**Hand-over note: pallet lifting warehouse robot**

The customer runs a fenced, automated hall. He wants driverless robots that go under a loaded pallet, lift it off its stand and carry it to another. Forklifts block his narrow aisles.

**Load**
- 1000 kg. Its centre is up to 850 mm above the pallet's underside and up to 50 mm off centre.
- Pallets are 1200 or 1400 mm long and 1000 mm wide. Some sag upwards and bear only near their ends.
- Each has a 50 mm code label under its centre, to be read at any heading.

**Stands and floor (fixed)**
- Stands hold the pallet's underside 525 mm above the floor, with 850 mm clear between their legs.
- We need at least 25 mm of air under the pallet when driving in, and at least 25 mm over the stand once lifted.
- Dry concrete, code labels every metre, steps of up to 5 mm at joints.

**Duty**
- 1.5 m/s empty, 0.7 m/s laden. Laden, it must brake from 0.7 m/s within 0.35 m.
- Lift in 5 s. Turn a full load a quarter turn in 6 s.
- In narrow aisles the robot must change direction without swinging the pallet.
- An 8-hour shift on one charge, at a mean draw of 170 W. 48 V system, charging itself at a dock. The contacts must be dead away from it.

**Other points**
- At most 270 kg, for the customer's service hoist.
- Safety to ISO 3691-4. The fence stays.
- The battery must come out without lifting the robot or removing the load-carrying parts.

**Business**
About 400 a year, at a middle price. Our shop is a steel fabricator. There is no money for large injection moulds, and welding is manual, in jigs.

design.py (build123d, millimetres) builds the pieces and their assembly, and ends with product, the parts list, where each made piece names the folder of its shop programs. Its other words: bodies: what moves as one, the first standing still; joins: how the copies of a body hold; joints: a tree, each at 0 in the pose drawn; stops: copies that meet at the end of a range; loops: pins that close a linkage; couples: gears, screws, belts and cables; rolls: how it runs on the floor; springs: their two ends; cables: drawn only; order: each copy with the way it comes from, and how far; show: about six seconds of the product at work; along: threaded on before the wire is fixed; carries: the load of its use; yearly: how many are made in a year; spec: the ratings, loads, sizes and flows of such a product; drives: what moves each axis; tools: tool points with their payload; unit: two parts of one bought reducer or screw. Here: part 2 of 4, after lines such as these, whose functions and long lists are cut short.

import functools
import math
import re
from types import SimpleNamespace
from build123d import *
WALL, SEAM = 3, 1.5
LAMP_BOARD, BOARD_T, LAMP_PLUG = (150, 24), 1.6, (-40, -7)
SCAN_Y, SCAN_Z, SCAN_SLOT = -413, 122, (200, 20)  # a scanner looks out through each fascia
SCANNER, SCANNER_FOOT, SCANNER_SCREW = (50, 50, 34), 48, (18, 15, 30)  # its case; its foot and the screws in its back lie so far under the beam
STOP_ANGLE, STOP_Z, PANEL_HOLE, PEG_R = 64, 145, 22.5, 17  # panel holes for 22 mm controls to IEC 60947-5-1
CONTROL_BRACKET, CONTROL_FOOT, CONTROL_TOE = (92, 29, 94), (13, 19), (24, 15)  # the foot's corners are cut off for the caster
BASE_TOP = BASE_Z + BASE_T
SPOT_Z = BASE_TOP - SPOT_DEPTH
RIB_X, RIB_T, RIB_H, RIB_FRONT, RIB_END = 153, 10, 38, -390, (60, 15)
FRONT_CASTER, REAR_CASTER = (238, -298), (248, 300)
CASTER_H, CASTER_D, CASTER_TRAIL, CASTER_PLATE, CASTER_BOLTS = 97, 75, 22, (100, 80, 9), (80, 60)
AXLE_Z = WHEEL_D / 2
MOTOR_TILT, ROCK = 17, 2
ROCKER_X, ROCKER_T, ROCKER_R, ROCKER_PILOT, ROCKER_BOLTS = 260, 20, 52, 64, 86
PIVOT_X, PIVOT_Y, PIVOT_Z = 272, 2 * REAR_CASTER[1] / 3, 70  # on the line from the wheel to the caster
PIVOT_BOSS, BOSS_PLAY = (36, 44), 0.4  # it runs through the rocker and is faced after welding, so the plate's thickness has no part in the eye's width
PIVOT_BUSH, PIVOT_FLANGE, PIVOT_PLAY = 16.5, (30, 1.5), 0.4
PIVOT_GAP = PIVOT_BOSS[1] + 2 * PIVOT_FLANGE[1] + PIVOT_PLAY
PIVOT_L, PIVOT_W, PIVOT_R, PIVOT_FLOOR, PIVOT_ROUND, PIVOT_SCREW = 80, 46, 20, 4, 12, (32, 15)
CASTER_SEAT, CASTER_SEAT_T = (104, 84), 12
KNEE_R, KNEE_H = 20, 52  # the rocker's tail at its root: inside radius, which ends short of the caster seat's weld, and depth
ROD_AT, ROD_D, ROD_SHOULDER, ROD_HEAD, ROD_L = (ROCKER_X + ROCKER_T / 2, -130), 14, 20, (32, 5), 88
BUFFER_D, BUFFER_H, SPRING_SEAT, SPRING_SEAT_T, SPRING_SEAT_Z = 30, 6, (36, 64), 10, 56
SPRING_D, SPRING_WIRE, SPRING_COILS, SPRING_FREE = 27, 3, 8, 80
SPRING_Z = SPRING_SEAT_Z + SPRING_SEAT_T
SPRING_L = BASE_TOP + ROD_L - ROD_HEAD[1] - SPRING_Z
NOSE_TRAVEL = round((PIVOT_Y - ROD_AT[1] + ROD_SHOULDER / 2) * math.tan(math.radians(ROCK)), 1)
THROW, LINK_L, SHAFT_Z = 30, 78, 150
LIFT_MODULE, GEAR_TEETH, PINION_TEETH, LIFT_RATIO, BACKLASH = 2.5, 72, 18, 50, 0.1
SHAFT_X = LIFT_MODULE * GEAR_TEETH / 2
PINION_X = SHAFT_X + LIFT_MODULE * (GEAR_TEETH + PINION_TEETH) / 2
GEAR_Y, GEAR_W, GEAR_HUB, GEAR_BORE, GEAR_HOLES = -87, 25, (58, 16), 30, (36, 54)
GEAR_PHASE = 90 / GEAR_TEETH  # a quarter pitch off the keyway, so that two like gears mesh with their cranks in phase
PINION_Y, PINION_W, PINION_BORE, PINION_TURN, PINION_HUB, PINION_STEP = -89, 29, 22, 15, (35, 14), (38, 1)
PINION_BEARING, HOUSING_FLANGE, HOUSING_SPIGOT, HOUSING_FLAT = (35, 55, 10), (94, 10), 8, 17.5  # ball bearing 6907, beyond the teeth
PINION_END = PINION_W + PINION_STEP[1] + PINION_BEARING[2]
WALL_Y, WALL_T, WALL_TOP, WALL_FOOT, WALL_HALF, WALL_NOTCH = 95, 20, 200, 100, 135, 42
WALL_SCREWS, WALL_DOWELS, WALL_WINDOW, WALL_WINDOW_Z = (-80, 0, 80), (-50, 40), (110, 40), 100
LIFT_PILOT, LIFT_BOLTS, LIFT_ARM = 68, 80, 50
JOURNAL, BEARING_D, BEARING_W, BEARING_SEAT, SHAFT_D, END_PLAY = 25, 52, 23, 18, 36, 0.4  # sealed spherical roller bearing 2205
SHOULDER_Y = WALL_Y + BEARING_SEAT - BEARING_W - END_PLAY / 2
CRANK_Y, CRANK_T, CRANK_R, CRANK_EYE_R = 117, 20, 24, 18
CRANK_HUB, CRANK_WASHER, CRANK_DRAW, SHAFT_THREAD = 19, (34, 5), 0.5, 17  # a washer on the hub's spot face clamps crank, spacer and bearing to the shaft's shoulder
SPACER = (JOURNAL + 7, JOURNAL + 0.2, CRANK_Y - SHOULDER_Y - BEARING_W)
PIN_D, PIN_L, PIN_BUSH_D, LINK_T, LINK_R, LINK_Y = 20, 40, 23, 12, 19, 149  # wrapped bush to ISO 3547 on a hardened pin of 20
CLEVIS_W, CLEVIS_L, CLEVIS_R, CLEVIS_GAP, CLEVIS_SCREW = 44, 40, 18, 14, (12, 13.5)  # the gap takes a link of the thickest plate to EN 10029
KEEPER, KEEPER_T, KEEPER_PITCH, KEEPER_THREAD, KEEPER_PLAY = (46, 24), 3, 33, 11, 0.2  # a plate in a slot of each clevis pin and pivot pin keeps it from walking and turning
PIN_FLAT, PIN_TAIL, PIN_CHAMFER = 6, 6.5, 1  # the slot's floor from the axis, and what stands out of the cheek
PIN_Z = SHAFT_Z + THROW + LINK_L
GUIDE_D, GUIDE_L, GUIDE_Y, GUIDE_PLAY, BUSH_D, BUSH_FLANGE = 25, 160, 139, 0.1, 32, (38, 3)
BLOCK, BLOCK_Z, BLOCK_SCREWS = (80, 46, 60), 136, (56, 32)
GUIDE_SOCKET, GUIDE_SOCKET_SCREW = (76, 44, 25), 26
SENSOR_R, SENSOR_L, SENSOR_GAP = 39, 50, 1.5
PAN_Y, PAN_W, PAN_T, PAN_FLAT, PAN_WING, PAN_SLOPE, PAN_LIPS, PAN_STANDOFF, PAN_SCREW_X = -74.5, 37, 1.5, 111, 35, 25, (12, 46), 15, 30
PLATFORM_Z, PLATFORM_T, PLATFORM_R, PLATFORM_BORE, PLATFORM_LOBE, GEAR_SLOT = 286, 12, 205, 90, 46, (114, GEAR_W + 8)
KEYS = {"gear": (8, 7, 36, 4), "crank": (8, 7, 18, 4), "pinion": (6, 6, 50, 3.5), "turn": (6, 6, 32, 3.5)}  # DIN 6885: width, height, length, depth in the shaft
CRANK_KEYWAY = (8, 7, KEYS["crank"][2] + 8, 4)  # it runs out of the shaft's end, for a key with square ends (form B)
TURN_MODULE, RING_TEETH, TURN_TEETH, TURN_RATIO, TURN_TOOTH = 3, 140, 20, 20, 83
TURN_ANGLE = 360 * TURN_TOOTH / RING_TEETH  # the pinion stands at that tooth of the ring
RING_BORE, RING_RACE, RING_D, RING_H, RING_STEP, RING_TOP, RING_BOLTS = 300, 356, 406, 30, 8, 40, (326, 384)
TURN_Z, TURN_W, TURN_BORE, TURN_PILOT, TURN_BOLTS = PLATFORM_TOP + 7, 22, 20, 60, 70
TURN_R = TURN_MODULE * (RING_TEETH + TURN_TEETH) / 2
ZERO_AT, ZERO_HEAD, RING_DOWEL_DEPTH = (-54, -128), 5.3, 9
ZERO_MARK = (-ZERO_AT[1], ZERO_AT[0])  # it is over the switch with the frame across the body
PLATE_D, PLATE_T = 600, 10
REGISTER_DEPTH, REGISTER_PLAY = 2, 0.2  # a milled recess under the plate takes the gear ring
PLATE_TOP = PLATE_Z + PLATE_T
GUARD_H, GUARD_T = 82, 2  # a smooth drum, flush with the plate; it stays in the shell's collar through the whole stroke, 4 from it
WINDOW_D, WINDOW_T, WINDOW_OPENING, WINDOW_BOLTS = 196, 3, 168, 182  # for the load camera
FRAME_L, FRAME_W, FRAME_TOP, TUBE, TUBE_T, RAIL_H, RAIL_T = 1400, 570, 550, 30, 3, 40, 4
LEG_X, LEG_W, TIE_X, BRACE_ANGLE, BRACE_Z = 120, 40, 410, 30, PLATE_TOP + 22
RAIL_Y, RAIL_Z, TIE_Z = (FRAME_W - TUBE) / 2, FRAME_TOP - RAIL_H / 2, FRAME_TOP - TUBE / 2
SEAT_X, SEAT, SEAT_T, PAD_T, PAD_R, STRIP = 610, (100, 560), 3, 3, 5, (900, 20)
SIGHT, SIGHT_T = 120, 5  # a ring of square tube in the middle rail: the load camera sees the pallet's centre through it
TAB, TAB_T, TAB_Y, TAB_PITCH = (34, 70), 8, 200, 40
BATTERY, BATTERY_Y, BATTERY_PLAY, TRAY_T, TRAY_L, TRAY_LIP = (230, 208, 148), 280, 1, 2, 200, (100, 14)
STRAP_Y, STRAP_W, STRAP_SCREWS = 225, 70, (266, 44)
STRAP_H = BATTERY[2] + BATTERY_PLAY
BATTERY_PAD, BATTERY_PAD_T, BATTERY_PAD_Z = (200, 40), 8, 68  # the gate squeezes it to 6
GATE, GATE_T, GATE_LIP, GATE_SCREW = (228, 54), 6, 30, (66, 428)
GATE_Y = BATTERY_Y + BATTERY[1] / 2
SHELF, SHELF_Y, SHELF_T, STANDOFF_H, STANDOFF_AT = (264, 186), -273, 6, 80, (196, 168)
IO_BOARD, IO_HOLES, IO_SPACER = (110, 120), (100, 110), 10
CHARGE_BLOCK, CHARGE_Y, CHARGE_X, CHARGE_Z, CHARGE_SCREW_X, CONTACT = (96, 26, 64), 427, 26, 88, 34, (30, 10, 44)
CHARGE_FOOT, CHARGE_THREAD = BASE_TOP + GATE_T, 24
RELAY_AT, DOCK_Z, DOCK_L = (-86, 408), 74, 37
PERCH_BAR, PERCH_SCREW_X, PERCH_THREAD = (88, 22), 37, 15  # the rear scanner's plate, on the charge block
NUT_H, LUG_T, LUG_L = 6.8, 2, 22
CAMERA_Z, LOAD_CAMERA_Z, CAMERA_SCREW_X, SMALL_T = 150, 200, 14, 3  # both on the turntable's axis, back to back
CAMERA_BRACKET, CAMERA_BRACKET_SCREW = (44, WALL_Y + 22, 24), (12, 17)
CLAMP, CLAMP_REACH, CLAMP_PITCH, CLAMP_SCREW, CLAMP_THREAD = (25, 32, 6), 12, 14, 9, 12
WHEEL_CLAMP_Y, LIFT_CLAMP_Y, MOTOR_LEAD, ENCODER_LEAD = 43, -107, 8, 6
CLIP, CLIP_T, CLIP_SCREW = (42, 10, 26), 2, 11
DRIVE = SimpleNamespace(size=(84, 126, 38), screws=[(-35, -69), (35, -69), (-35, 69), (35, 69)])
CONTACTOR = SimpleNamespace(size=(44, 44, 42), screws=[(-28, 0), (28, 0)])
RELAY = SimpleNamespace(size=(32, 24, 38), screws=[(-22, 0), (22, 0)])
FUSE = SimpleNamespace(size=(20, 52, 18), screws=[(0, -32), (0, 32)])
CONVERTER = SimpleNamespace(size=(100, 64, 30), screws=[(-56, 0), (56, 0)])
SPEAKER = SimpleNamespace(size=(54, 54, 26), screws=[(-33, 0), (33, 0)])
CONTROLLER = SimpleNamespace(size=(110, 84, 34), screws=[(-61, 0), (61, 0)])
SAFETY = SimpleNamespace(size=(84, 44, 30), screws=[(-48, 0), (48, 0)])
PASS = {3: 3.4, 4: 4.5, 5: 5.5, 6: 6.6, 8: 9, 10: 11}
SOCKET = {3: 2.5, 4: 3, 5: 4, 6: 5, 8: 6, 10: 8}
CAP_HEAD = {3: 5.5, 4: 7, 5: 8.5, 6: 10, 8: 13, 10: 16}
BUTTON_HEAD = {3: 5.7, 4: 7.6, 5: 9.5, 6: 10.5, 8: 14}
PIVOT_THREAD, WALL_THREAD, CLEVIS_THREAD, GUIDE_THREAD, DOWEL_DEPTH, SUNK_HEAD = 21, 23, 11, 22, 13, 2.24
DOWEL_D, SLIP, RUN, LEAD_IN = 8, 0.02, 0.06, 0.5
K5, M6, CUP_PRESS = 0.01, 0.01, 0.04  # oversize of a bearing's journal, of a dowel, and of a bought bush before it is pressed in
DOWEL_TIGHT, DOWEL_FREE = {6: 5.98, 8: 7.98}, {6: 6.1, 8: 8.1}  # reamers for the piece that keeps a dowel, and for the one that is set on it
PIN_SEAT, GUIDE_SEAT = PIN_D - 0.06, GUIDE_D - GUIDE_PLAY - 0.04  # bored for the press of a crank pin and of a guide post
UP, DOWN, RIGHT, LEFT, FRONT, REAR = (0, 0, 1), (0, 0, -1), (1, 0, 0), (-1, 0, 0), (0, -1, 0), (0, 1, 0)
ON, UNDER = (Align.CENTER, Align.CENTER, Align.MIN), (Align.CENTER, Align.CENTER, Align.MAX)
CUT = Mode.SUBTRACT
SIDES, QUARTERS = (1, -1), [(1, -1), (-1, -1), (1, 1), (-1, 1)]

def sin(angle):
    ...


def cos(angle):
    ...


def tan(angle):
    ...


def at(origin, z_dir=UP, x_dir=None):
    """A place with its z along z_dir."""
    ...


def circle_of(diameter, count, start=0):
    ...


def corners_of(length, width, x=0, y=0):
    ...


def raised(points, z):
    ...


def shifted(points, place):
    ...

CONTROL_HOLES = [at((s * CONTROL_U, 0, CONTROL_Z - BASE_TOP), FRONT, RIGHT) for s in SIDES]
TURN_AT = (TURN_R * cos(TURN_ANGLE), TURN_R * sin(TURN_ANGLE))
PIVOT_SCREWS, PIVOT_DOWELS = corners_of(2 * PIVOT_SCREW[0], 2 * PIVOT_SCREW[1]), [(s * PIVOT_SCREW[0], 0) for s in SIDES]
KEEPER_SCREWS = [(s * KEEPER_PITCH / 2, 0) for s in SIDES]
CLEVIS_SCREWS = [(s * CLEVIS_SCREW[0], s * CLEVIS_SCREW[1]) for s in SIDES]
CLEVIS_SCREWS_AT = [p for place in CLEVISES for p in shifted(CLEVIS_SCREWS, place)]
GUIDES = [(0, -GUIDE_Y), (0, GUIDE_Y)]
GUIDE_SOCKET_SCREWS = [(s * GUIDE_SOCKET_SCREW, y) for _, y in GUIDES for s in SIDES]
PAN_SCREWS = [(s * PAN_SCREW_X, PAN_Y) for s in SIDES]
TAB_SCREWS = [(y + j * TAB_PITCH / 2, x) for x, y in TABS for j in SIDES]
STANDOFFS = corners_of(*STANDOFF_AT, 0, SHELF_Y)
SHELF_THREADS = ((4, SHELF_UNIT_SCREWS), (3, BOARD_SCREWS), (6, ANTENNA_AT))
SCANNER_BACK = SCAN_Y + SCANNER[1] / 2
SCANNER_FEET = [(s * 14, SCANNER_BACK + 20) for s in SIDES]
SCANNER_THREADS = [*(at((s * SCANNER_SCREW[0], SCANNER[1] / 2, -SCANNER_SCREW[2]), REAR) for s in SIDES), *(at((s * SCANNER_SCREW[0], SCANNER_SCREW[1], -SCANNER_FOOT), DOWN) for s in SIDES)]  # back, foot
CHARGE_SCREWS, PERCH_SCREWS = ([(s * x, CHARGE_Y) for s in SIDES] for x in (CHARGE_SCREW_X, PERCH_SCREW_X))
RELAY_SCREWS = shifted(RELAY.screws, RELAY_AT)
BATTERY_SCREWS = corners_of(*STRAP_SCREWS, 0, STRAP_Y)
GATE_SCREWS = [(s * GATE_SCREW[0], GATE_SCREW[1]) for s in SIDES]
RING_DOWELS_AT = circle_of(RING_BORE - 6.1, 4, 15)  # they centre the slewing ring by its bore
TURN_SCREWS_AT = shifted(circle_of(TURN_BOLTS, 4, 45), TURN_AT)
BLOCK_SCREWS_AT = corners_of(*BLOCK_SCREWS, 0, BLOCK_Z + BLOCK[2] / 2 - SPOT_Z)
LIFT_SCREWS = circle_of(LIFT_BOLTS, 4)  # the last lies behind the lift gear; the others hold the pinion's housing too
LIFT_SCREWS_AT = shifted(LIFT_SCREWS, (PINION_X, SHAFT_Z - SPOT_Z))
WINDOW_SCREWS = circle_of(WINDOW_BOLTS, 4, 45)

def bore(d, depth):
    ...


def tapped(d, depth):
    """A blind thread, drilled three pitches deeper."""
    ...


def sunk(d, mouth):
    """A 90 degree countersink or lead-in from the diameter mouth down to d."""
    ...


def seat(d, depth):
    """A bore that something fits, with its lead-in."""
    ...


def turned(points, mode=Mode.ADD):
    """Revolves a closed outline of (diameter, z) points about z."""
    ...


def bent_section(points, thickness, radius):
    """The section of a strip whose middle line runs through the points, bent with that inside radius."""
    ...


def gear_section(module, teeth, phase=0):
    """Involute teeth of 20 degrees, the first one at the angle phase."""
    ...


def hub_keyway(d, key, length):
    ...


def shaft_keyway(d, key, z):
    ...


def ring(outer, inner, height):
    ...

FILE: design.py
def rocker_outline():
    """Seen from the right: x runs to the rear from the axle, y up from the floor. The nose stands on the spring seat, the tail on the caster seat."""
    nose, belly, tail = ROD_AT[1] + SPRING_SEAT[0] / 2, PIVOT_Z - 26, CASTER_H + CASTER_SEAT_T
    knee, end = REAR_CASTER[1] - CASTER_SEAT[1] / 2 - 6, REAR_CASTER[1] + CASTER_SEAT[1] / 2 - 10
    throat = (knee - KNEE_R, tail)
    with BuildSketch() as sketch:
        Polygon((nose, SPRING_Z), (-ROCKER_R + 4, SPRING_Z), (0, belly), (PIVOT_Y + 26, belly), throat, (end, tail), (end, tail + 12), (knee, tail + KNEE_H), (PIVOT_Y - 26, PIVOT_Z + 44), (0, AXLE_Z + 44), (nose, SPRING_Z + 16), align=None)
        with Locations((0, AXLE_Z)):
            Circle(ROCKER_R)
        fillet([v for v in sketch.vertices() if nose < v.X < end and (v.X, v.Y) != throat], 12)
        fillet(sketch.vertices().sort_by_distance(throat)[0], KNEE_R)
    return sketch.sketch


def make_rocker():
    shape = rocker_outline()
    with BuildPart() as part:
        extrude(shape, ROCKER_T, dir=UP)
        with Locations((0, AXLE_Z, ROCKER_T)):
            bore(ROCKER_PILOT, ROCKER_T)
            with Locations(*circle_of(ROCKER_BOLTS, 4, 45 + MOTOR_TILT)):
                bore(PASS[8], ROCKER_T)
        with Locations((PIVOT_Y, PIVOT_Z, ROCKER_T)):
            bore(PIVOT_BOSS[0] + BOSS_PLAY, ROCKER_T)
    return part.part


def make_pivot_boss():
    d, length = PIVOT_BOSS
    with BuildPart() as part:
        Cylinder(d / 2, length, align=ON)
        with Locations((0, 0, length), at((0, 0, 0), DOWN)):
            seat(PIN_BUSH_D, length)
    return part.part


def make_caster_seat():
    with BuildPart() as part:
        with BuildSketch():
            RectangleRounded(*CASTER_SEAT, 10)
        extrude(amount=CASTER_SEAT_T)
        with Locations(*raised(corners_of(*CASTER_BOLTS), CASTER_SEAT_T)):
            bore(8, CASTER_SEAT_T)
    return part.part


def make_spring_seat():
    """Its origin is on the guide rod."""
    width, length = SPRING_SEAT
    with BuildPart() as part:
        with BuildSketch():
            with Locations((0, (length - width) / 2)):
                RectangleRounded(width, length, 10)
            Circle(ROD_D / 2 + 1.2, mode=CUT)
        extrude(amount=SPRING_SEAT_T)
    return part.part


def flanged_bush(d, outer, length, flange):
    """A bought bush before it is pressed in; the underside of its flange is z = 0."""
    with BuildPart() as part:
        turned([(d, flange[1] - length), (outer - 1, flange[1] - length), (outer + CUP_PRESS, flange[1] - length + 1), (outer + CUP_PRESS, 0), (flange[0], 0), (flange[0], flange[1]), (d + 2, flange[1]), (d, flange[1] - 1)])
    return part.part


def make_pivot_bush():
    return flanged_bush(PIN_D + RUN, PIN_BUSH_D, PIVOT_BUSH, PIVOT_FLANGE)


PIVOT_H = PIVOT_Z - SPOT_Z


def pivot_outline():
    """Seen along the pin."""
    half = PIVOT_W / 2
    with BuildSketch() as sketch:
        Polygon((-half, 0), (half, 0), (half, PIVOT_H + PIVOT_R), (-half, PIVOT_H + PIVOT_R), align=None)
        fillet(sketch.vertices().group_by(Axis.Y)[-1], PIVOT_ROUND)
    return sketch.sketch


PIVOT_FACE = at((PIVOT_L / 2, 0, PIVOT_H), RIGHT, REAR)  # where the pin leaves the outer cheek; y points up


def make_pivot_bracket():
    """It stands on z = 0, with the pin along x and +x outboard."""
    section = Plane.YZ * pivot_outline()
    with BuildPart() as part:
        extrude(section, PIVOT_L / 2, both=True)
        with Locations((0, 0, PIVOT_FLOOR)):
            Box(PIVOT_GAP, PIVOT_W, PIVOT_H + PIVOT_R, align=ON, mode=CUT)
        with Locations(PIVOT_FACE):
            seat(PIN_D, PIVOT_L)
            with Locations(*KEEPER_SCREWS):
                tapped(5, KEEPER_THREAD)
        with Locations(*[at((x, y, 0), DOWN) for x, y in PIVOT_SCREWS]):
            tapped(8, PIVOT_THREAD)
        with Locations(*[at((x, y, 0), DOWN) for x, y in PIVOT_DOWELS]):
            seat(DOWEL_FREE[6], DOWEL_DEPTH)
    return part.part


def slotted_pin(length):
    """z = 0 is the face of the outer cheek; the keeper's slot is on +y."""
    with BuildPart() as part:
        with Locations((0, 0, PIN_TAIL)):
            Cylinder((PIN_D - SLIP) / 2, length + PIN_TAIL, align=UNDER)
        chamfer(part.edges().filter_by(GeomType.CIRCLE), PIN_CHAMFER)
        with Locations((0, PIN_FLAT, KEEPER_T / 2)):
            Box(PIN_D, PIN_D, KEEPER_T + 2 * KEEPER_PLAY, align=(Align.CENTER, Align.MIN, Align.CENTER), mode=CUT)
    return part.part


def make_pivot_pin():
    return slotted_pin(PIVOT_L)


def make_pin_keeper():
    """It straddles the pin, with its origin on the pin's axis; the top of its notch lies in the pin's slot."""
    with BuildPart() as part:
        with BuildSketch():
            with Locations((0, KEEPER[1] / 6)):
                RectangleRounded(*KEEPER, 4)
            with Locations((0, PIN_FLAT + KEEPER_PLAY)):
                RectangleRounded(PIN_D + 2 * KEEPER_PLAY, KEEPER[1], 1.5, align=(Align.CENTER, Align.MAX), mode=CUT)
            with Locations(*KEEPER_SCREWS):
                Circle(PASS[5] / 2, mode=CUT)
        extrude(amount=KEEPER_T)
    return part.part


# The rod's head holds the spring, and its shoulder is the rocker's upper stop
ROD_STEP = SPRING_Z + NOSE_TRAVEL - BASE_TOP
ROD_PROFILE = [(ROD_D - 1, 0), (ROD_D, LEAD_IN), (ROD_D, ROD_STEP), (ROD_SHOULDER, ROD_STEP), (ROD_SHOULDER, ROD_L - ROD_HEAD[1]), (ROD_HEAD[0], ROD_L - ROD_HEAD[1]), (ROD_HEAD[0], ROD_L)]


def make_guide_rod():
    with BuildPart() as part:
        turned([(PASS[8], 0), *ROD_PROFILE, (PASS[8], ROD_L)])
    return part.part


def make_spring():
    return ring(SPRING_D, SPRING_D - 2 * SPRING_WIRE, SPRING_L)


def make_buffer_ring():
    return ring(BUFFER_D, ROD_D + 0.4, BUFFER_H)


# Crank lift
def wall_outline(arm):
    """A bearing wall seen from outside, its foot on y = 0; the arm carries the lift gearbox."""
    top, axis = WALL_TOP - SPOT_Z, SHAFT_Z - SPOT_Z
    left = [(-WALL_HALF, top), (-WALL_HALF, axis - 40), (-WALL_FOOT, WALL_NOTCH)]
    right = [(WALL_FOOT, WALL_NOTCH), (WALL_HALF, axis - 40), (WALL_HALF, top)]
    if arm:
        right = [(WALL_FOOT, WALL_NOTCH), (RIB_X, axis - LIFT_ARM), (PINION_X + LIFT_ARM, axis - LIFT_ARM), (PINION_X + LIFT_ARM, axis + LIFT_ARM)]
    with BuildSketch() as sketch:
        Polygon((-WALL_FOOT, 0), (WALL_FOOT, 0), *right, *left, align=None)
        fillet([v for v in sketch.vertices() if v.Y > 0], 15)
        with Locations((0, WALL_WINDOW_Z - SPOT_Z)):
            RectangleRounded(*WALL_WINDOW, 12, mode=CUT)
    return sketch.sketch


@functools.cache
def bearing_wall(arm):
    """z = 0 is the inner face, from which the bearings go in."""
    shape, axis = wall_outline(arm), SHAFT_Z - SPOT_Z
    with BuildPart() as part:
        extrude(shape, WALL_T)
        with Locations(*[at((s * SHAFT_X, axis, 0), DOWN) for s in SIDES]):
            seat(BEARING_D, BEARING_SEAT)
            bore(BEARING_D - 6, WALL_T)
        with Locations(*raised(BLOCK_SCREWS_AT, WALL_T)):
            bore(8, WALL_T)
        with Locations(*[at((x, 0, WALL_T / 2), FRONT) for x in WALL_SCREWS]):
            tapped(10, WALL_THREAD)
        with Locations(*[at((x, 0, WALL_T / 2), FRONT) for x in WALL_DOWELS]):
            seat(DOWEL_FREE[DOWEL_D], DOWEL_DEPTH)
    return part.part


def make_front_wall():
    wall = bearing_wall(True)
    with BuildPart() as part:
        add(wall)
        with Locations((PINION_X, SHAFT_Z - SPOT_Z, WALL_T)):
            bore(LIFT_PILOT, WALL_T)
        with Locations(*raised(LIFT_SCREWS_AT, WALL_T)):
            bore(PASS[6], WALL_T)
    return part.part


CAMERA_SCREWS = [(s * CAMERA_BRACKET_SCREW[0], z) for z in (CAMERA_Z + CAMERA_BRACKET_SCREW[1], LOAD_CAMERA_Z - CAMERA_BRACKET_SCREW[1]) for s in SIDES]
LIFT_SENSORS = [(SHAFT_X, SHAFT_Z + k * SENSOR_R) for k in SIDES]


def make_rear_wall():
    wall = bearing_wall(False)
    with BuildPart() as part:
        add(wall)
        with Locations(*[(x, z - SPOT_Z, WALL_T) for x, z in LIFT_SENSORS]):  # M8 x 1 for the two end switches
            bore(8, WALL_T)
        with Locations(*[(x, z - SPOT_Z, WALL_T) for x, z in CAMERA_SCREWS]):
            bore(5, WALL_T)
    return part.part


SHAFT_END, HUB_END = CRANK_Y + CRANK_HUB - CRANK_DRAW, GEAR_Y + GEAR_W + GEAR_HUB[1]
SHAFT_KEYS = [(GEAR_BORE, KEYS["gear"], (GEAR_Y + HUB_END) / 2), *((JOURNAL, KEYS["crank"], j * (CRANK_Y + SHAFT_END) / 2) for j in (-1, 1))]
SHAFT_KEYWAYS = SHAFT_KEYS[:1] + [(d, CRANK_KEYWAY, z) for d, _, z in SHAFT_KEYS[1:]]


def shaft_end(side):
    """(diameter, z) from the bearing's shoulder out to the shaft's end."""
    points = [(GEAR_BORE - SLIP, SHOULDER_Y - LEAD_IN), (GEAR_BORE - 1, SHOULDER_Y), (JOURNAL + K5, SHOULDER_Y), (JOURNAL + K5, WALL_Y + BEARING_SEAT), (JOURNAL - SLIP, WALL_Y + BEARING_SEAT + 1),
              (JOURNAL - SLIP, SHAFT_END - LEAD_IN), (JOURNAL - 1, SHAFT_END), (0, SHAFT_END)]
    return [(d, side * z) for d, z in points]


SHAFT_PROFILE = shaft_end(-1)[::-1] + [(GEAR_BORE - SLIP, HUB_END), (SHAFT_D, HUB_END), (SHAFT_D, SHOULDER_Y - 8), (GEAR_BORE - SLIP, SHOULDER_Y - 5)] + shaft_end(1)


def make_lift_shaft():
    with BuildPart() as part:
        turned(SHAFT_PROFILE)
        for d, key, z in SHAFT_KEYWAYS:
            shaft_keyway(d, key, z)
        with Locations((0, 0, SHAFT_END), at((0, 0, -SHAFT_END), DOWN)):
            tapped(8, SHAFT_THREAD)
    return part.part


def make_lift_gear():
    teeth, length = gear_section(LIFT_MODULE, GEAR_TEETH, GEAR_PHASE), GEAR_W + GEAR_HUB[1]
    with BuildPart() as part:
        extrude(teeth, GEAR_W, dir=UP)
        Cylinder(GEAR_HUB[0] / 2, length, align=ON)
        with Locations((0, 0, length)):
            seat(GEAR_BORE, length)
            with PolarLocations(GEAR_HOLES[1], 6, 30):
                bore(GEAR_HOLES[0], length)
        hub_keyway(GEAR_BORE, KEYS["gear"], length)
        with Locations(at((GEAR_HUB[0] / 2, 0, GEAR_W + GEAR_HUB[1] / 2), RIGHT)):
            bore(6, GEAR_HUB[0] / 2)
    return part.part


PINION_JOURNAL = [(PINION_STEP[0], PINION_W), (PINION_STEP[0], PINION_W + PINION_STEP[1]), (PINION_BEARING[0] + K5, PINION_W + PINION_STEP[1]),
                  (PINION_BEARING[0] + K5, PINION_END - LEAD_IN), (PINION_BEARING[0] - 1, PINION_END)]


def pinion(module, teeth, width, d, key, journal=()):
    """The teeth stand on z = 0, the hub hangs under them."""
    section, length = gear_section(module, teeth), PINION_HUB[1] + (journal[-1][1] if journal else width)
    with BuildPart() as part:
        extrude(section, width, dir=UP)
        Cylinder(PINION_HUB[0] / 2, PINION_HUB[1], align=UNDER)
        if journal:
            turned([(0, width), *journal, (0, journal[-1][1])])
        with Locations(at((0, 0, -PINION_HUB[1]), DOWN)):
            seat(d, length)
        with Locations((0, 0, -PINION_HUB[1])):
            hub_keyway(d, key, length)
    return part.part


def make_lift_pinion():
    return pinion(LIFT_MODULE, PINION_TEETH, PINION_W, PINION_BORE, KEYS["pinion"], PINION_JOURNAL)


def make_turn_pinion():
    return pinion(TURN_MODULE, TURN_TEETH, TURN_W, TURN_BORE, KEYS["turn"])


HOUSING_L, HOUSING_OPEN = PINION_Y + WALL_Y + PINION_END + 1, PINION_Y + WALL_Y + PINION_W
HOUSING_PROFILE = [(LIFT_PILOT - 1, -HOUSING_SPIGOT), (LIFT_PILOT - SLIP, LEAD_IN - HOUSING_SPIGOT), (LIFT_PILOT - SLIP, 0), (HOUSING_FLANGE[0], 0), HOUSING_FLANGE, (LIFT_PILOT - 2, HOUSING_FLANGE[1]), (LIFT_PILOT - 2, HOUSING_L)]


def make_pinion_housing():
    """It stands on the wall at z = 0, centred in the gearbox's bore. It holds the pinion's outer bearing, and is open on -y for the lift gear."""
    with BuildPart() as part:
        turned([(0, -HOUSING_SPIGOT), *HOUSING_PROFILE, (0, HOUSING_L)])
        with Locations(at((0, 0, -HOUSING_SPIGOT), DOWN)):
            seat(PINION_BEARING[1], HOUSING_SPIGOT + HOUSING_L)
        with Locations((0, -HOUSING_FLAT, HOUSING_OPEN)):
            Box(HOUSING_FLANGE[0], HOUSING_FLANGE[0], HOUSING_L, align=(Align.CENTER, Align.MAX, Align.MAX), mode=CUT)
        with Locations(*raised(LIFT_SCREWS[:3], HOUSING_FLANGE[1])):
            bore(PASS[6], HOUSING_FLANGE[1])
    return part.part


def make_end_washer():
    return ring(40, PASS[6], SMALL_T)


def make_gear_pan():
    """It catches the gears' grease, screens them from the camera's opening, and keeps the cables under its wings from their teeth."""
    half, side = PAN_T / 2, (PAN_W - PAN_T) / 2
    tip = (PAN_FLAT + PAN_WING, half + PAN_WING * tan(PAN_SLOPE))
    trough = Plane.YZ * bent_section([(-side, PAN_LIPS[0]), (-side, half), (side, half), (side, PAN_LIPS[1])], PAN_T, PAN_T)
    wings = Plane.XZ * bent_section([(-tip[0], tip[1]), (-PAN_FLAT, half), (PAN_FLAT, half), tip], PAN_T, PAN_T)
    with BuildPart() as part:
        extrude(trough, PAN_FLAT - 6, both=True)
        extrude(wings, PAN_W / 2 - 2 * PAN_T, both=True)
        with Locations(*[(x, 0, PAN_T) for x, _ in PAN_SCREWS]):
            bore(PASS[5], PAN_T)
    return part.part


def make_crank_spacer():
    return ring(*SPACER)


def crank_outline():
    """The keyway is on +x, the pin on -x."""
    slope = math.degrees(math.asin((CRANK_R - CRANK_EYE_R) / THROW))
    hub, eye = (-CRANK_R * sin(slope), CRANK_R * cos(slope)), (-THROW - CRANK_EYE_R * sin(slope), CRANK_EYE_R * cos(slope))
    with BuildSketch() as sketch:
        with BuildLine():
            ThreePointArc(hub, (CRANK_R, 0), (hub[0], -hub[1]))
            ThreePointArc(eye, (-THROW - CRANK_EYE_R, 0), (eye[0], -eye[1]))
            for j in SIDES:
                Line((hub[0], j * hub[1]), (eye[0], j * eye[1]))
        make_face()
    return sketch.sketch


CRANK_THREADS = [(at((CRANK_R, 0, CRANK_T / 2), RIGHT), CRANK_R - JOURNAL / 2), (at((-THROW - CRANK_EYE_R, 0, CRANK_T / 2), LEFT), CRANK_EYE_R - PIN_D / 2)]  # for set screws on key and pin, and their walls


def make_crank():
    """z = 0 is its outer face."""
    shape = crank_outline()
    with BuildPart() as part:
        extrude(shape, CRANK_T, dir=UP)
        for d, x in ((JOURNAL, 0), (PIN_SEAT, -THROW)):
            with Locations((x, 0, CRANK_T)):
                seat(d, CRANK_T)
        with Locations(at((0, 0, 0), DOWN)):
            bore(CRANK_WASHER[0] + 1, CRANK_T - CRANK_HUB)
        hub_keyway(JOURNAL, KEYS["crank"], CRANK_T)
        for place, wall in CRANK_THREADS:
            with Locations(place):
                bore(6, wall + 2)
    return part.part


def make_crank_washer():
    d, thickness = CRANK_WASHER
    with BuildPart() as part:
        Cylinder(d / 2, thickness, align=ON)
        with Locations((0, 0, thickness)):
            bore(PASS[8], thickness)
            sunk(PASS[8], SUNK_HEAD * 8)
    return part.part


def make_link():
    with BuildPart() as part:
        with BuildSketch():
            with Locations((LINK_L / 2, 0)):
                SlotCenterToCenter(LINK_L, 2 * LINK_R)
        extrude(amount=LINK_T)
        with Locations((0, 0, LINK_T), (LINK_L, 0, LINK_T)):
            seat(PIN_BUSH_D, LINK_T)
    return part.part


def make_link_bush():
    return ring(PIN_BUSH_D + CUP_PRESS, PIN_D + RUN, LINK_T)


CLEVIS_H = PLATFORM_Z - PIN_Z


def clevis_outline():
    half = CLEVIS_W / 2
    with BuildSketch() as sketch:
        Polygon((-half, CLEVIS_H), (-half, -CLEVIS_R), (half, -CLEVIS_R), (half, CLEVIS_H), align=None)
        fillet(sketch.vertices().group_by(Axis.Y)[0], 12)
    return sketch.sketch


def make_clevis():
    """The pin lies along z and goes in from +z; y points up to the platform."""
    shape, half = clevis_outline(), CLEVIS_L / 2
    with BuildPart() as part:
        extrude(shape, half, both=True)
        with Locations((0, LINK_R + 2, 0)):
            Box(CLEVIS_W, 2 * CLEVIS_W, CLEVIS_GAP, align=(Align.CENTER, Align.MAX, Align.CENTER), mode=CUT)
        with Locations((0, 0, half)):
            seat(PIN_D, CLEVIS_L)
            with Locations(*KEEPER_SCREWS):
                bore(5, half)
        with Locations(*[at((x, CLEVIS_H, -y), REAR) for x, y in CLEVIS_SCREWS]):
            tapped(8, CLEVIS_THREAD)
    return part.part


def make_clevis_pin():
    return slotted_pin(CLEVIS_L)


def make_guide_block():
    """The bore is the z axis; +y is the face on the wall."""
    back = GUIDE_Y - WALL_Y - WALL_T
    with BuildPart() as part:
        with BuildSketch() as sketch:
            with Locations((0, back)):
                Rectangle(*BLOCK[:2], align=(Align.CENTER, Align.MAX))
            fillet(sketch.vertices().group_by(Axis.Y)[0], 3)
        extrude(amount=BLOCK[2])
        with Locations((0, 0, BLOCK[2])):
            seat(BUSH_D, BLOCK[2])
        with Locations(*[at((x, back - BLOCK[1], z), FRONT) for x, z in corners_of(*BLOCK_SCREWS, 0, BLOCK[2] / 2)]):
            bore(PASS[8], BLOCK[1])
            bore(15, BLOCK[1] - 24)
    return part.part


def make_guide_bush():
    return flanged_bush(GUIDE_D, BUSH_D, BLOCK[2] + BUSH_FLANGE[1], BUSH_FLANGE)


def make_guide_post():
    with BuildPart() as part:
        Cylinder((GUIDE_D - GUIDE_PLAY) / 2, GUIDE_L, align=ON)
        chamfer(part.edges().filter_by(GeomType.CIRCLE), LEAD_IN)
        with Locations((0, 0, GUIDE_L)):
            tapped(10, GUIDE_THREAD)
    return part.part


def make_guide_socket():
    """A guide post is pressed into it; its broad face takes the post's bending moment into the platform."""
    with BuildPart() as part:
        with BuildSketch():
            RectangleRounded(*GUIDE_SOCKET[:2], 10)
        extrude(amount=GUIDE_SOCKET[2])
        with Locations((0, 0, GUIDE_SOCKET[2])):
            seat(GUIDE_SEAT, GUIDE_SOCKET[2])
            with Locations(*[(s * GUIDE_SOCKET_SCREW, 0) for s in SIDES]):
                bore(8, GUIDE_SOCKET[2])
    return part.part


def make_platform():
    with BuildPart() as part:
        with BuildSketch() as sketch:
            Circle(PLATFORM_R)
            with Locations((TURN_AT[0] / 2, TURN_AT[1] / 2)):
                SlotCenterToCenter(TURN_R, 2 * PLATFORM_LOBE, rotation=TURN_ANGLE)
            Circle(PLATFORM_BORE / 2, mode=CUT)  # the load camera stands through it when it is down
            with Locations(*[(s * SHAFT_X, GEAR_Y + GEAR_W / 2) for s in SIDES]):  # the lift gears stand through it when it is down
                RectangleRounded(*GEAR_SLOT, 6, mode=CUT)
        extrude(amount=PLATFORM_T)
        with Locations((0, 0, PLATFORM_T)):
            for d, places in ((8, circle_of(RING_BOLTS[0], 8) + [ZERO_AT]), (PASS[10], GUIDES), (TURN_PILOT, [TURN_AT]), (PASS[6], TURN_SCREWS_AT), (PASS[8], CLEVIS_SCREWS_AT + GUIDE_SOCKET_SCREWS)):
                with Locations(*places):
                    bore(d, PLATFORM_T)
            with Locations(*CLEVIS_SCREWS_AT):
                sunk(PASS[8], SUNK_HEAD * 8 + 0.4)
            with Locations(*RING_DOWELS_AT):
                bore(DOWEL_TIGHT[6], RING_DOWEL_DEPTH)
    return part.part


# Turntable: both rings of the slewing bearing have z = 0 on the platform
def make_slewing_inner_ring():
    with BuildPart() as part:
        turned([(RING_BORE, 0), (RING_RACE - 0.1, 0), (RING_RACE - 0.1, 12.1), (RING_RACE - 7.1, 19), (RING_RACE - 0.1, 25.9), (RING_RACE - 0.1, RING_H), (RING_BORE, RING_H)])
        with Locations(*raised(circle_of(RING_BOLTS[0], 8), RING_H)):
            bore(PASS[8], RING_H)
            bore(14.5, 10)
        with Locations(Rot(0, 0, 157.5) * at((RING_BORE / 2 + 1, 0, RING_H / 2), LEFT)):  # grease nipple, reached through the turning plate's window
            Cylinder(4.5, 6, align=ON)
            Cylinder(3, 13, align=ON)
    return part.part


def make_slewing_gear_ring():
    teeth, top = Pos(0, 0, RING_STEP) * gear_section(TURN_MODULE, RING_TEETH), RING_TOP
    with BuildPart() as part:
        extrude(teeth, TURN_W - 2, dir=UP)
        with Locations((0, 0, top)):
            Cylinder(RING_D / 2, top - RING_STEP, align=UNDER)
        turned([(0, 0), (RING_RACE, 0), (RING_RACE, 12.1), (RING_RACE - 7, 19), (RING_RACE, 25.9), (RING_RACE, top), (0, top)], CUT)
        with Locations(*raised(circle_of(RING_BOLTS[1], 8, 22.5), top)):
            bore(8, 16)
    return part.part


def make_turning_plate():
    with BuildPart() as part:
        with BuildSketch():
            Circle(PLATE_D / 2)
            Circle(WINDOW_OPENING / 2, mode=CUT)
            with Locations(*circle_of(RING_BOLTS[1], 8, 22.5)):
                Circle(PASS[8] / 2, mode=CUT)
        extrude(amount=PLATE_T)
        with Locations(at((0, 0, 0), DOWN)):
            bore(RING_D + REGISTER_PLAY, REGISTER_DEPTH)
        for d, places in ((8, TAB_SCREWS + [ZERO_MARK]), (4, WINDOW_SCREWS)):
            with Locations(*raised(places, PLATE_T)):
                bore(d, PLATE_T)
    return part.part


def make_gear_guard():
    return ring(PLATE_D, PLATE_D - 2 * GUARD_T, GUARD_H)


def make_camera_window():
    with BuildPart() as part:
        with BuildSketch():
            Circle(WINDOW_D / 2)
            with Locations(*WINDOW_SCREWS):
                Circle(PASS[5] / 2, mode=CUT)
        extrude(amount=WINDOW_T)
    return part.part


# Pallet frame. A tube lies along x: its depth in z, its wall, its length on its axis, and the mitres at its two ends
TUBES = {
    "outer rail": (RAIL_H, RAIL_T, FRAME_L - TUBE, 45, -45),
    "end bar": (RAIL_H, RAIL_T, FRAME_W - TUBE, 45, -45),
    "middle rail": (TUBE, TUBE_T, (FRAME_L - SIGHT) / 2 - TUBE, 0, 0),
    "cross tie": (TUBE, TUBE_T, RAIL_Y - TUBE, 0, 0),
    "foot bar": (LEG_W, TUBE_T, FRAME_W - TUBE, 45, -45),
    "foot tie": (TUBE, TUBE_T, 2 * LEG_X - LEG_W, 0, 0),
    "leg": (LEG_W, TUBE_T, FRAME_TOP - RAIL_H - PLATE_TOP - TUBE / 2, 45, 0),
    "brace": (TUBE, TUBE_T, (FRAME_TOP - RAIL_H - BRACE_Z) / sin(BRACE_ANGLE), BRACE_ANGLE, BRACE_ANGLE - 90),
}
VENT_D, TUBE_R = 4, 1  # the radius is that of the inside corners


def tube(name):
    """A square or flat tube from x = 0 along x, TUBE across y; its ends are mitred about z."""
    depth, wall, length, start, end = TUBES[name]
    with BuildPart() as part:
        with BuildSketch(Plane.YZ.offset(-2 * TUBE)):
            RectangleRounded(TUBE, depth, TUBE_R + wall)
            RectangleRounded(TUBE - 2 * wall, depth - 2 * wall, TUBE_R, mode=CUT)
        extrude(amount=length + 4 * TUBE)
        split(bisect_by=Plane(origin=(0, 0, 0), z_dir=(cos(start), -sin(start), 0)))
        split(bisect_by=Plane(origin=(length, 0, 0), z_dir=(-cos(end), sin(end), 0)))
        with Locations(at((length / 2, 0, -depth / 2), DOWN)):  # vent for welding
            bore(VENT_D, wall + 1)
    return part.part


def make_outer_rail():
    return tube("outer rail")


def make_end_bar():
    return tube("end bar")


def make_middle_rail():
    return tube("middle rail")


def make_sight_ring():
    with BuildPart() as part:
        with BuildSketch():
            RectangleRounded(SIGHT, SIGHT, 2 * SIGHT_T)
            RectangleRounded(SIGHT - 2 * SIGHT_T, SIGHT - 2 * SIGHT_T, SIGHT_T, mode=CUT)
        extrude(amount=TUBE)
    return part.part


def make_cross_tie():
    return tube("cross tie")


def make_foot_bar():
    return tube("foot bar")


def make_foot_tie():
    """Between the feet of two posts it takes the thrust of their braces"""
    return tube("foot tie")


def make_leg():
    return tube("leg")


def make_brace():
    return tube("brace")


def make_foot_tab():
    with BuildPart() as part:
        with BuildSketch() as sketch:
            Rectangle(*TAB)
            fillet(sketch.vertices().group_by(Axis.X)[-1], 8)
            with GridLocations(1, TAB_PITCH, 1, 2):
                Circle(PASS[8] / 2, mode=CUT)
        extrude(amount=TAB_T)
    return part.part


def slab(size, thickness, radius):
    with BuildPart() as part:
        with BuildSketch():
            RectangleRounded(*size, radius)
        extrude(amount=thickness)
    return part.part


def make_seat_plate():
    return slab(SEAT, SEAT_T, 6)


def make_seat_pad():
    return slab((SEAT[0] - 4, SEAT[1] - 4), PAD_T, PAD_R)


def make_rail_pad():
    return slab(STRIP, SEAT_T + PAD_T, PAD_R)

# Electrics and their holders
def make_battery():
    """Cells, protection board and thermistor in a steel case; its keyed plugs are on +y. It slides out to the rear, under the shell."""
    with BuildPart() as part:
        with BuildSketch():
            RectangleRounded(*BATTERY[:2], 8)
        extrude(amount=BATTERY[2])
        chamfer(part.edges().filter_by(Axis.Z, reverse=True), 3)
        with Locations(*[at((x, BATTERY[1] / 2, z), REAR) for x, z in BATTERY_POSTS.values()]):
            Cylinder(PLUG / 2, PLUG, align=ON)
        with Locations(*[(0, j * 80, BATTERY[2]) for j in SIDES]):  # grips
            Box(90, 22, 30, mode=CUT)
    return part.part


BATTERY_POSTS = {name: (x, 126) for name, x in (("plus", 96), ("charge minus", 74), ("minus", 44), ("data", -70), ("charge plus", -96))}
BATTERY_SIDE = (BATTERY[0] + BATTERY_PLAY + TRAY_T) / 2


def make_battery_tray():
    """Its origin is under the robot's middle. The lips guide the battery in; the ears lie under the strap's feet."""
    (length, height), half = TRAY_LIP, TRAY_T / 2
    lips = Plane.XZ.offset(-GATE_Y + 4) * bent_section([(-BATTERY_SIDE, height), (-BATTERY_SIDE, half), (BATTERY_SIDE, half), (BATTERY_SIDE, height)], TRAY_T, TRAY_T)
    with BuildPart() as part:
        extrude(lips, length, dir=FRONT)
        with BuildSketch():
            with Locations((0, BATTERY_Y)):
                Rectangle(2 * BATTERY_SIDE - 3 * TRAY_T, TRAY_L)
            with Locations((0, STRAP_Y)):
                RectangleRounded(STRAP_SCREWS[0] + 20, STRAP_W, 6)
        extrude(amount=TRAY_T)
        with Locations(*raised(BATTERY_SCREWS, TRAY_T)):
            bore(PASS[6], TRAY_T)
    return part.part


def make_battery_pad():
    return slab(BATTERY_PAD, BATTERY_PAD_T, PAD_R)


def make_battery_strap():
    side, foot, low, top = BATTERY_SIDE, STRAP_SCREWS[0] / 2 + 10, TRAY_T / 2, STRAP_H + TRAY_T / 2
    section = Plane.XZ * bent_section([(-foot, low), (-side, low), (-side, top), (side, top), (side, low), (foot, low)], TRAY_T, TRAY_T)
    with BuildPart() as part:
        extrude(section, STRAP_W / 2, both=True)
        with Locations(*raised(corners_of(*STRAP_SCREWS), TRAY_T)):
            bore(PASS[6], TRAY_T)
    return part.part


def make_battery_gate():
    """Its origin is under the robot's middle. It shuts the battery in and carries charge block, charge relay and rear scanner; two screws from above free it."""
    section = Pos(0, GATE_Y) * angle_bracket(GATE[0], GATE[1], GATE_LIP, GATE_T)
    with BuildPart() as part:
        extrude(section, GATE[0], dir=RIGHT)
        with Locations(*raised(GATE_SCREWS, GATE_T)):
            bore(PASS[6], GATE_T)
        with Locations(*raised(RELAY_SCREWS, GATE_T)):
            bore(4, GATE_T)
        with Locations(*[at((x, y, 0), DOWN) for x, y in CHARGE_SCREWS]):
            bore(PASS[6], GATE_T)
            sunk(PASS[6], SUNK_HEAD * 6)
    return part.part


def cased(unit, radius=3):
    """Adds the case of a bought unit on its 4 mm foot."""
    xs, ys = zip(*unit.screws)
    with BuildSketch() as foot:
        RectangleRounded(max(2 * max(xs) + 12, unit.size[0]), max(2 * max(ys) + 12, unit.size[1]), 3)
        with Locations(*unit.screws):
            Circle(PASS[4] / 2, mode=CUT)
    extrude(foot.sketch, 4)
    with BuildSketch() as case:
        RectangleRounded(*unit.size[:2], radius)
    extrude(case.sketch, unit.size[2])


# Plugs and terminals of the bought units, by their middles; keyed plugs and screw terminals alike are cubes of PLUG
PLUG = 12
DRIVE_PLUGS = {"motor 1": (-16, 69, 12), "motor 2": (16, 69, 12), "encoder 1": (-16, 69, 30), "encoder 2": (16, 69, 30),
               "plus": (0, -50, 44), "minus": (0, -26, 44), "release": (0, -4, 44), "bus": (0, 22, 44), "torque off": (0, 44, 44), "speed": (0, -69, 20), "second speed": (18, -69, 20)}
CONTACTOR_PLUGS = {"in": (12, 0, 48), "out": (-12, 0, 48), "coil": (-12, -28, 30)}
RELAY_PLUGS = {"in": (-8, 0, 44), "out": (8, 0, 44), "coil": (-8, 18, 30), "dock": (8, 18, 30)}
FUSE_PLUGS = {"in": (0, -16, 24), "out": (0, 16, 24)}
CONVERTER_PLUGS = {"plus": (-40, -20, 36), "minus": (-40, 0, 36), "out": (-40, 20, 36)}
CONTROLLER_PLUGS = {"camera": (36, 48, 14), "load camera": (12, 48, 14), "relay": (-12, 48, 14), "battery": (-36, 48, 14), "board": (44, 20, 40), "antenna 1": (-44, -28, 40), "antenna 2": (44, -28, 40)}
SPEAKER_PLUGS, SCANNER_PLUGS, CAMERA_PLUGS = {"lead": (0, 0, 32)}, {"lead": (-31, 10, -30)}, {"lead": (-28, 0, -20)}
SAFETY_PLUGS = {
    **{name: (-33 + 22 * (k % 4), 12 - 24 * (k // 4), 36) for k, name in enumerate(("rear stop", "rear edge", "reset", "board", "front edge", "scanner", "torque off", "front stop"))},
    **{name: (-33 + 22 * k, -28, 18) for k, name in enumerate(("release", "left speed", "right speed", "contactor"))},
    "rear scanner": (48, 14, 24), "turn speed": (48, -14, 24),
}


def plugs(table):
    with Locations(*table.values()):
        Box(PLUG, PLUG, PLUG)


def make_servo_drive():
    with BuildPart() as part:
        cased(DRIVE)
        with Locations(*[(s * x, 0, DRIVE.size[2]) for s in SIDES for x in (18, 24, 30, 36)]):  # cooling grooves
            Box(3, DRIVE.size[1], 14, mode=CUT)
        plugs(DRIVE_PLUGS)
    return part.part


def make_contactor():
    with BuildPart() as part:
        cased(CONTACTOR, 10)
        plugs(CONTACTOR_PLUGS)
    return part.part


def make_charge_relay():
    with BuildPart() as part:
        cased(RELAY)
        plugs(RELAY_PLUGS)
    return part.part


def make_fuse():
    with BuildPart() as part:
        cased(FUSE)
        plugs(FUSE_PLUGS)
    return part.part


def make_converter():
    with BuildPart() as part:
        cased(CONVERTER)
        with Locations(*[(x, 0, CONVERTER.size[2]) for x in range(-24, 45, 8)]):
            Box(4, CONVERTER.size[1], 14, mode=CUT)
        plugs(CONVERTER_PLUGS)
    return part.part


def make_speaker():
    with BuildPart() as part:
        cased(SPEAKER, 20)
        Cone(20, 6, 10, align=ON, mode=CUT)
        plugs(SPEAKER_PLUGS)
    return part.part


def make_vehicle_controller():
    with BuildPart() as part:
        cased(CONTROLLER)
        with Locations(*[(x, 0, CONTROLLER.size[2]) for x in range(-28, 29, 8)]):
            Box(4, CONTROLLER.size[1], 10, mode=CUT)
        plugs(CONTROLLER_PLUGS)
    return part.part


def make_safety_controller():
    with BuildPart() as part:
        cased(SAFETY)
        plugs(SAFETY_PLUGS)
    return part.part


def make_io_board():
    with BuildPart() as part:
        with BuildSketch():
            RectangleRounded(*IO_BOARD, 3)
            with Locations(*corners_of(*IO_HOLES)):
                Circle(1.6, mode=CUT)
        extrude(amount=BOARD_T)
    return part.part


def make_shelf():
    """The electronics tray; its origin is under the robot's middle."""
    with BuildPart() as part:
        with BuildSketch():
            with Locations((0, SHELF_Y)):
                RectangleRounded(*SHELF, 10)
            with Locations(*STANDOFFS):
                Circle(PASS[5] / 2, mode=CUT)
        extrude(amount=SHELF_T)
        for d, places in SHELF_THREADS:
            with Locations(*raised(places, SHELF_T)):
                bore(d, SHELF_T)
    return part.part


def standoff(d, across, height, stud):
    with BuildPart() as part:
        with BuildSketch():
            RegularPolygon(across / 2, 6, major_radius=False)
        extrude(amount=height)
        Cylinder(d / 2, stud, align=UNDER)
        with Locations((0, 0, height)):
            bore(d, 2.4 * d)
    return part.part


def make_shelf_standoff():
    return standoff(5, 10, STANDOFF_H, 8)


def make_pan_standoff():
    return standoff(5, 8, PAN_STANDOFF, 8)


def make_board_standoff():
    return standoff(3, 5.5, IO_SPACER, 5)


def make_antenna():
    with BuildPart() as part:
        turned([(0, -6), (6, -6), (6, 0), (14, 0), (14, 16), (10, 20), (8, 92), (5, 95), (0, 95)])
    return part.part


def make_laser_scanner():
    """Its origin is on the beam."""
    with BuildPart() as part:
        with BuildSketch(Plane.XY.offset(-SCANNER_FOOT)):
            RectangleRounded(*SCANNER[:2], 4)
        extrude(amount=SCANNER[2])
        turned([(0, SCANNER[2] - SCANNER_FOOT), (46, SCANNER[2] - SCANNER_FOOT), (42, 18), (0, 20)])
        plugs(SCANNER_PLUGS)
        with Locations(*SCANNER_THREADS):
            bore(4, 10)
    return part.part


def make_scanner_plate():
    """Its origin is under the robot's middle. Its bar lies on the charge block, and the rear scanner stands on it."""
    with BuildPart() as part:
        with BuildSketch():
            with Locations((0, -SCAN_Y)):
                RectangleRounded(*SCANNER[:2], 4)
            with Locations((0, CHARGE_Y)):
                RectangleRounded(*PERCH_BAR, 4)
            with Locations(*PERCH_SCREWS):
                Circle(PASS[5] / 2, mode=CUT)
            with Locations(*[(s * SCANNER_SCREW[0], -SCAN_Y - SCANNER_SCREW[1]) for s in SIDES]):
                Circle(PASS[4] / 2, mode=CUT)
        extrude(amount=SMALL_T)
    return part.part


def angle_bracket(width, foot, height, thickness=SMALL_T):
    """A bent angle: the foot runs along +y on z = 0, the upright's outer face is y = 0."""
    half = thickness / 2
    return Plane.YZ.offset(-width / 2) * bent_section([(foot, half), (half, half), (half, height)], thickness, thickness)


def make_control_bracket():
    section, half, foot = angle_bracket(*CONTROL_BRACKET), CONTROL_BRACKET[0] / 2, CONTROL_BRACKET[1]
    with BuildPart() as part:
        extrude(section, CONTROL_BRACKET[0], dir=RIGHT)
        with BuildSketch():
            Polygon((half, foot), (half - CONTROL_TOE[0], foot), (half, foot - CONTROL_TOE[1]), align=None)
            mirror(about=Plane.YZ)
        extrude(amount=SMALL_T, both=True, mode=CUT)
        with Locations(*[(s * CONTROL_FOOT[0], CONTROL_FOOT[1], SMALL_T) for s in SIDES]):
            bore(PASS[5], SMALL_T)
        with Locations(*CONTROL_HOLES):
            bore(PANEL_HOLE, SMALL_T)
        with Locations(CONTROL_HOLES[0] * Pos(0, PEG_R)):  # keeps the main switch from turning
            bore(3.2, SMALL_T)
    return part.part


def make_scanner_bracket():
    section = angle_bracket(56, 29, SCAN_Z - BASE_TOP - SCANNER_SCREW[2] + 10)
    with BuildPart() as part:
        extrude(section, 56, dir=RIGHT)
        with Locations(*raised(shifted(SCANNER_FEET, (0, -SCANNER_BACK)), SMALL_T)):
            bore(PASS[5], SMALL_T)
        with Locations(*[at((s * SCANNER_SCREW[0], SMALL_T, SCAN_Z - BASE_TOP - SCANNER_SCREW[2]), REAR) for s in SIDES]):
            bore(PASS[4], SMALL_T)
    return part.part


def make_camera_bracket():
    section = angle_bracket(*CAMERA_BRACKET)
    with BuildPart() as part:
        extrude(section, CAMERA_BRACKET[0], dir=RIGHT)
        with Locations(*[(s * CAMERA_SCREW_X, WALL_Y, SMALL_T) for s in SIDES]):
            bore(PASS[4], SMALL_T)
        with Locations(*[at((s * CAMERA_BRACKET_SCREW[0], SMALL_T, CAMERA_BRACKET_SCREW[1]), REAR) for s in SIDES]):
            bore(PASS[5], SMALL_T)
    return part.part


def make_code_camera():
    """It hangs from z = 0, with its ring light and lens below."""
    with BuildPart() as part:
        with BuildSketch():
            RectangleRounded(44, 44, 5)
        extrude(amount=-36)
        turned([(0, -36), (62, -36), (62, -48), (34, -48), (30, -42), (20, -42), (20, -54), (14, -54), (14, -52), (0, -52)])
        plugs(CAMERA_PLUGS)
        with Locations(*[(s * CAMERA_SCREW_X, 0) for s in SIDES]):
            bore(4, 10)
    return part.part


def barrel_switch(length):
    """The barrel, M8 x 1, has its sensing face at z = 0."""
    with BuildPart() as part:
        turned([(0, 0), (7, 0), (8, -0.5), (8, 6 - length), (6, 5 - length), (6, -length), (0, -length)])
    return part.part


def make_proximity_switch():
    return barrel_switch(SENSOR_L)


def make_dock_switch():
    return barrel_switch(DOCK_L)


def make_cable_clamp():
    """On top of a long rib, +x inboard. A motor's two leads snap into it, and bend right under it."""
    with BuildPart() as part:
        with BuildSketch():
            with Locations((CLAMP[0] / 2 - RIB_T / 2 - 1, 0)):
                RectangleRounded(*CLAMP[:2], 2)
            for j, lead in zip(SIDES, (MOTOR_LEAD, ENCODER_LEAD)):
                with Locations((0, j * CLAMP_SCREW)):
                    Circle(PASS[4] / 2, mode=CUT)
                with Locations((CLAMP_REACH, j * CLAMP_PITCH / 2)):
                    Circle(lead / 2, mode=CUT)
                    Rectangle(CLAMP[0], 0.8 * lead, align=(Align.MIN, Align.CENTER), mode=CUT)
        extrude(amount=CLAMP[2])
    return part.part


def make_harness_clip():
    """A loop round a bundle of cables that runs along y; they are pressed in through the slit in its top."""
    width, length, height = CLIP
    with BuildPart() as part:
        with BuildSketch(Plane.XZ):
            with Locations((0, height / 2)):
                RectangleRounded(width, height, 2 * CLIP_T)
                RectangleRounded(width - 2 * CLIP_T, height - 2 * CLIP_T, CLIP_T, mode=CUT)
            with Locations((0, height)):
                Rectangle(CLIP_T, 3 * CLIP_T, mode=CUT)
        extrude(amount=length / 2, both=True)
        with BuildSketch():
            with Locations((0, CLIP_SCREW / 2)):
                SlotCenterToCenter(CLIP_SCREW, length, rotation=90)
            with Locations((0, CLIP_SCREW)):
                Circle(PASS[4] / 2, mode=CUT)
        extrude(amount=CLIP_T)
    return part.part


DOCK_THREAD = Pos(0, DOCK_Z - CHARGE_FOOT - CHARGE_BLOCK[2] / 2, CHARGE_BLOCK[1])


def make_charge_block():
    with BuildPart() as part:
        with BuildSketch():
            RectangleRounded(*CHARGE_BLOCK[::2], 4)
        extrude(amount=CHARGE_BLOCK[1])
        with Locations(*[(s * CHARGE_X, CHARGE_Z - CHARGE_FOOT - CHARGE_BLOCK[2] / 2, CHARGE_BLOCK[1]) for s in SIDES]):
            bore(8.5, CHARGE_BLOCK[1])
        with Locations(*[at((s * CHARGE_SCREW_X, -CHARGE_BLOCK[2] / 2, CHARGE_BLOCK[1] / 2), FRONT) for s in SIDES]):
            tapped(6, CHARGE_THREAD)
        with Locations(*[at((s * PERCH_SCREW_X, CHARGE_BLOCK[2] / 2, CHARGE_BLOCK[1] / 2), REAR) for s in SIDES]):
            tapped(5, PERCH_THREAD)
        with Locations(DOCK_THREAD):  # M8 x 1 for the dock switch
            bore(8, CHARGE_BLOCK[1])
    return part.part


CONTACT_THREAD = 22
CONTACT_PROFILE = [(0, -CONTACT[2]), (6.4, -CONTACT[2]), (8, 0.8 - CONTACT[2]), (8, 0), (CONTACT[0], 0), (CONTACT[0], CONTACT[1] - 1), (CONTACT[0] - 2, CONTACT[1]), (0, CONTACT[1])]


def make_charge_contact():
    with BuildPart() as part:
        turned(CONTACT_PROFILE)
    return part.part


def make_cable_lug():
    """Its barrel points along +x."""
    with BuildPart() as part:
        with BuildSketch():
            Circle(7)
            Rectangle(10, 6, align=(Align.MIN, Align.CENTER))
            Circle(4.2, mode=CUT)
        extrude(amount=LUG_T)
        with Locations(at((9, 0, LUG_T / 2), RIGHT)):
            Cylinder(3.5, LUG_L - 9, align=ON)
    return part.part


# Panel controls: z = 0 is the panel's outer face
def make_stop_button():
    with BuildPart() as part:
        turned([(0, -22), (22, -22), (22, 0), (29, 0), (29, 3), (20, 3), (20, 8), (38, 8), (38, 12), (32, 16), (18, 17.5), (0, 18)])
    return part.part


def make_main_switch():
    with BuildPart() as part:
        turned([(0, -22), (22, -22), (22, 0), (40, 0), (40, 4), (30, 6), (30, 9), (0, 9)])
        with BuildSketch(Plane.XY.offset(9)):
            SlotOverall(38, 10, rotation=90)
        extrude(amount=11)
        with Locations((0, PEG_R, 0)):
            Cylinder(1.5, SMALL_T - 0.5, align=UNDER)
    return part.part


def make_flush_button():
    with BuildPart() as part:
        turned([(0, -22), (22, -22), (22, 0), (29, 0), (29, 3), (22, 3), (22, 2), (0, 2)])
    return part.part


def make_service_socket():
    with BuildPart() as part:
        turned([(0, -22), (22, -22), (22, 0), (29, 0), (29, 3), (16, 3), (16, -12), (0, -12)])
        with Locations(*[(s * 3.5, 0, -12) for s in SIDES]):
            Cylinder(1.2, 9, align=ON)
    return part.part


STOP_BLOCK, SWITCH_BLOCK = (30, 28, 26), (44, 44, 28)
STOP_PANEL = WALL + 0.46  # the block's flat collar bears on the curved fascia with its rim


def contact_block(size, panel):
    """The body of a panel control; it screws on to the barrel from behind."""
    with BuildPart() as part:
        with Locations((0, 0, -panel)):
            Cylinder(14, 8, align=UNDER)
            with Locations((0, 0, -8)):
                Box(*size, align=UNDER)
            bore(22, 22)
    return part.part


def make_stop_contacts():
    return contact_block(STOP_BLOCK, STOP_PANEL)


def make_button_contacts():
    return contact_block(STOP_BLOCK, SMALL_T)


def make_switch_contacts():
    return contact_block(SWITCH_BLOCK, SMALL_T)


# Standard parts
def hex_socket(across, top, depth):
    with BuildSketch(Plane.XY.offset(top)) as sketch:
        RegularPolygon(across / 2, 6, major_radius=False)
    extrude(sketch.sketch, -depth, mode=CUT)


def shank(d, length):
    return [(0, -length), (d - 1, -length), (d, 0.5 - length)]


@functools.cache
def cap_screw(d, length):
    with BuildPart() as part:
        turned(shank(d, length) + [(d, 0), (CAP_HEAD[d], 0), (CAP_HEAD[d], 0.9 * d), (CAP_HEAD[d] - 0.2 * d, d), (0, d)])
        hex_socket(SOCKET[d], d, 0.55 * d)
    return part.part


@functools.cache
def button_screw(d, length):
    head, height = BUTTON_HEAD[d], 0.55 * d
    with BuildPart() as part:
        turned(shank(d, length) + [(d, 0), (head, 0), (head, 0.15 * height), (0.9 * head, 0.4 * height), (0.7 * head, 0.75 * height), (0.5 * head, height), (0, height)])
        hex_socket(0.625 * d, height, 0.3 * d)
    return part.part


@functools.cache
def sunk_screw(d, length):
    with BuildPart() as part:
        turned(shank(d, length) + [(d, -0.62 * d), (SUNK_HEAD * d, 0), (0, 0)])
        hex_socket(0.6 * d, 0, 0.4 * d)
    return part.part


@functools.cache
def set_screw(d, length):
    with BuildPart() as part:
        turned(shank(d, length) + [(d, 0), (0, 0)])
        hex_socket(d / 2, 0, 0.5 * d)
    return part.part
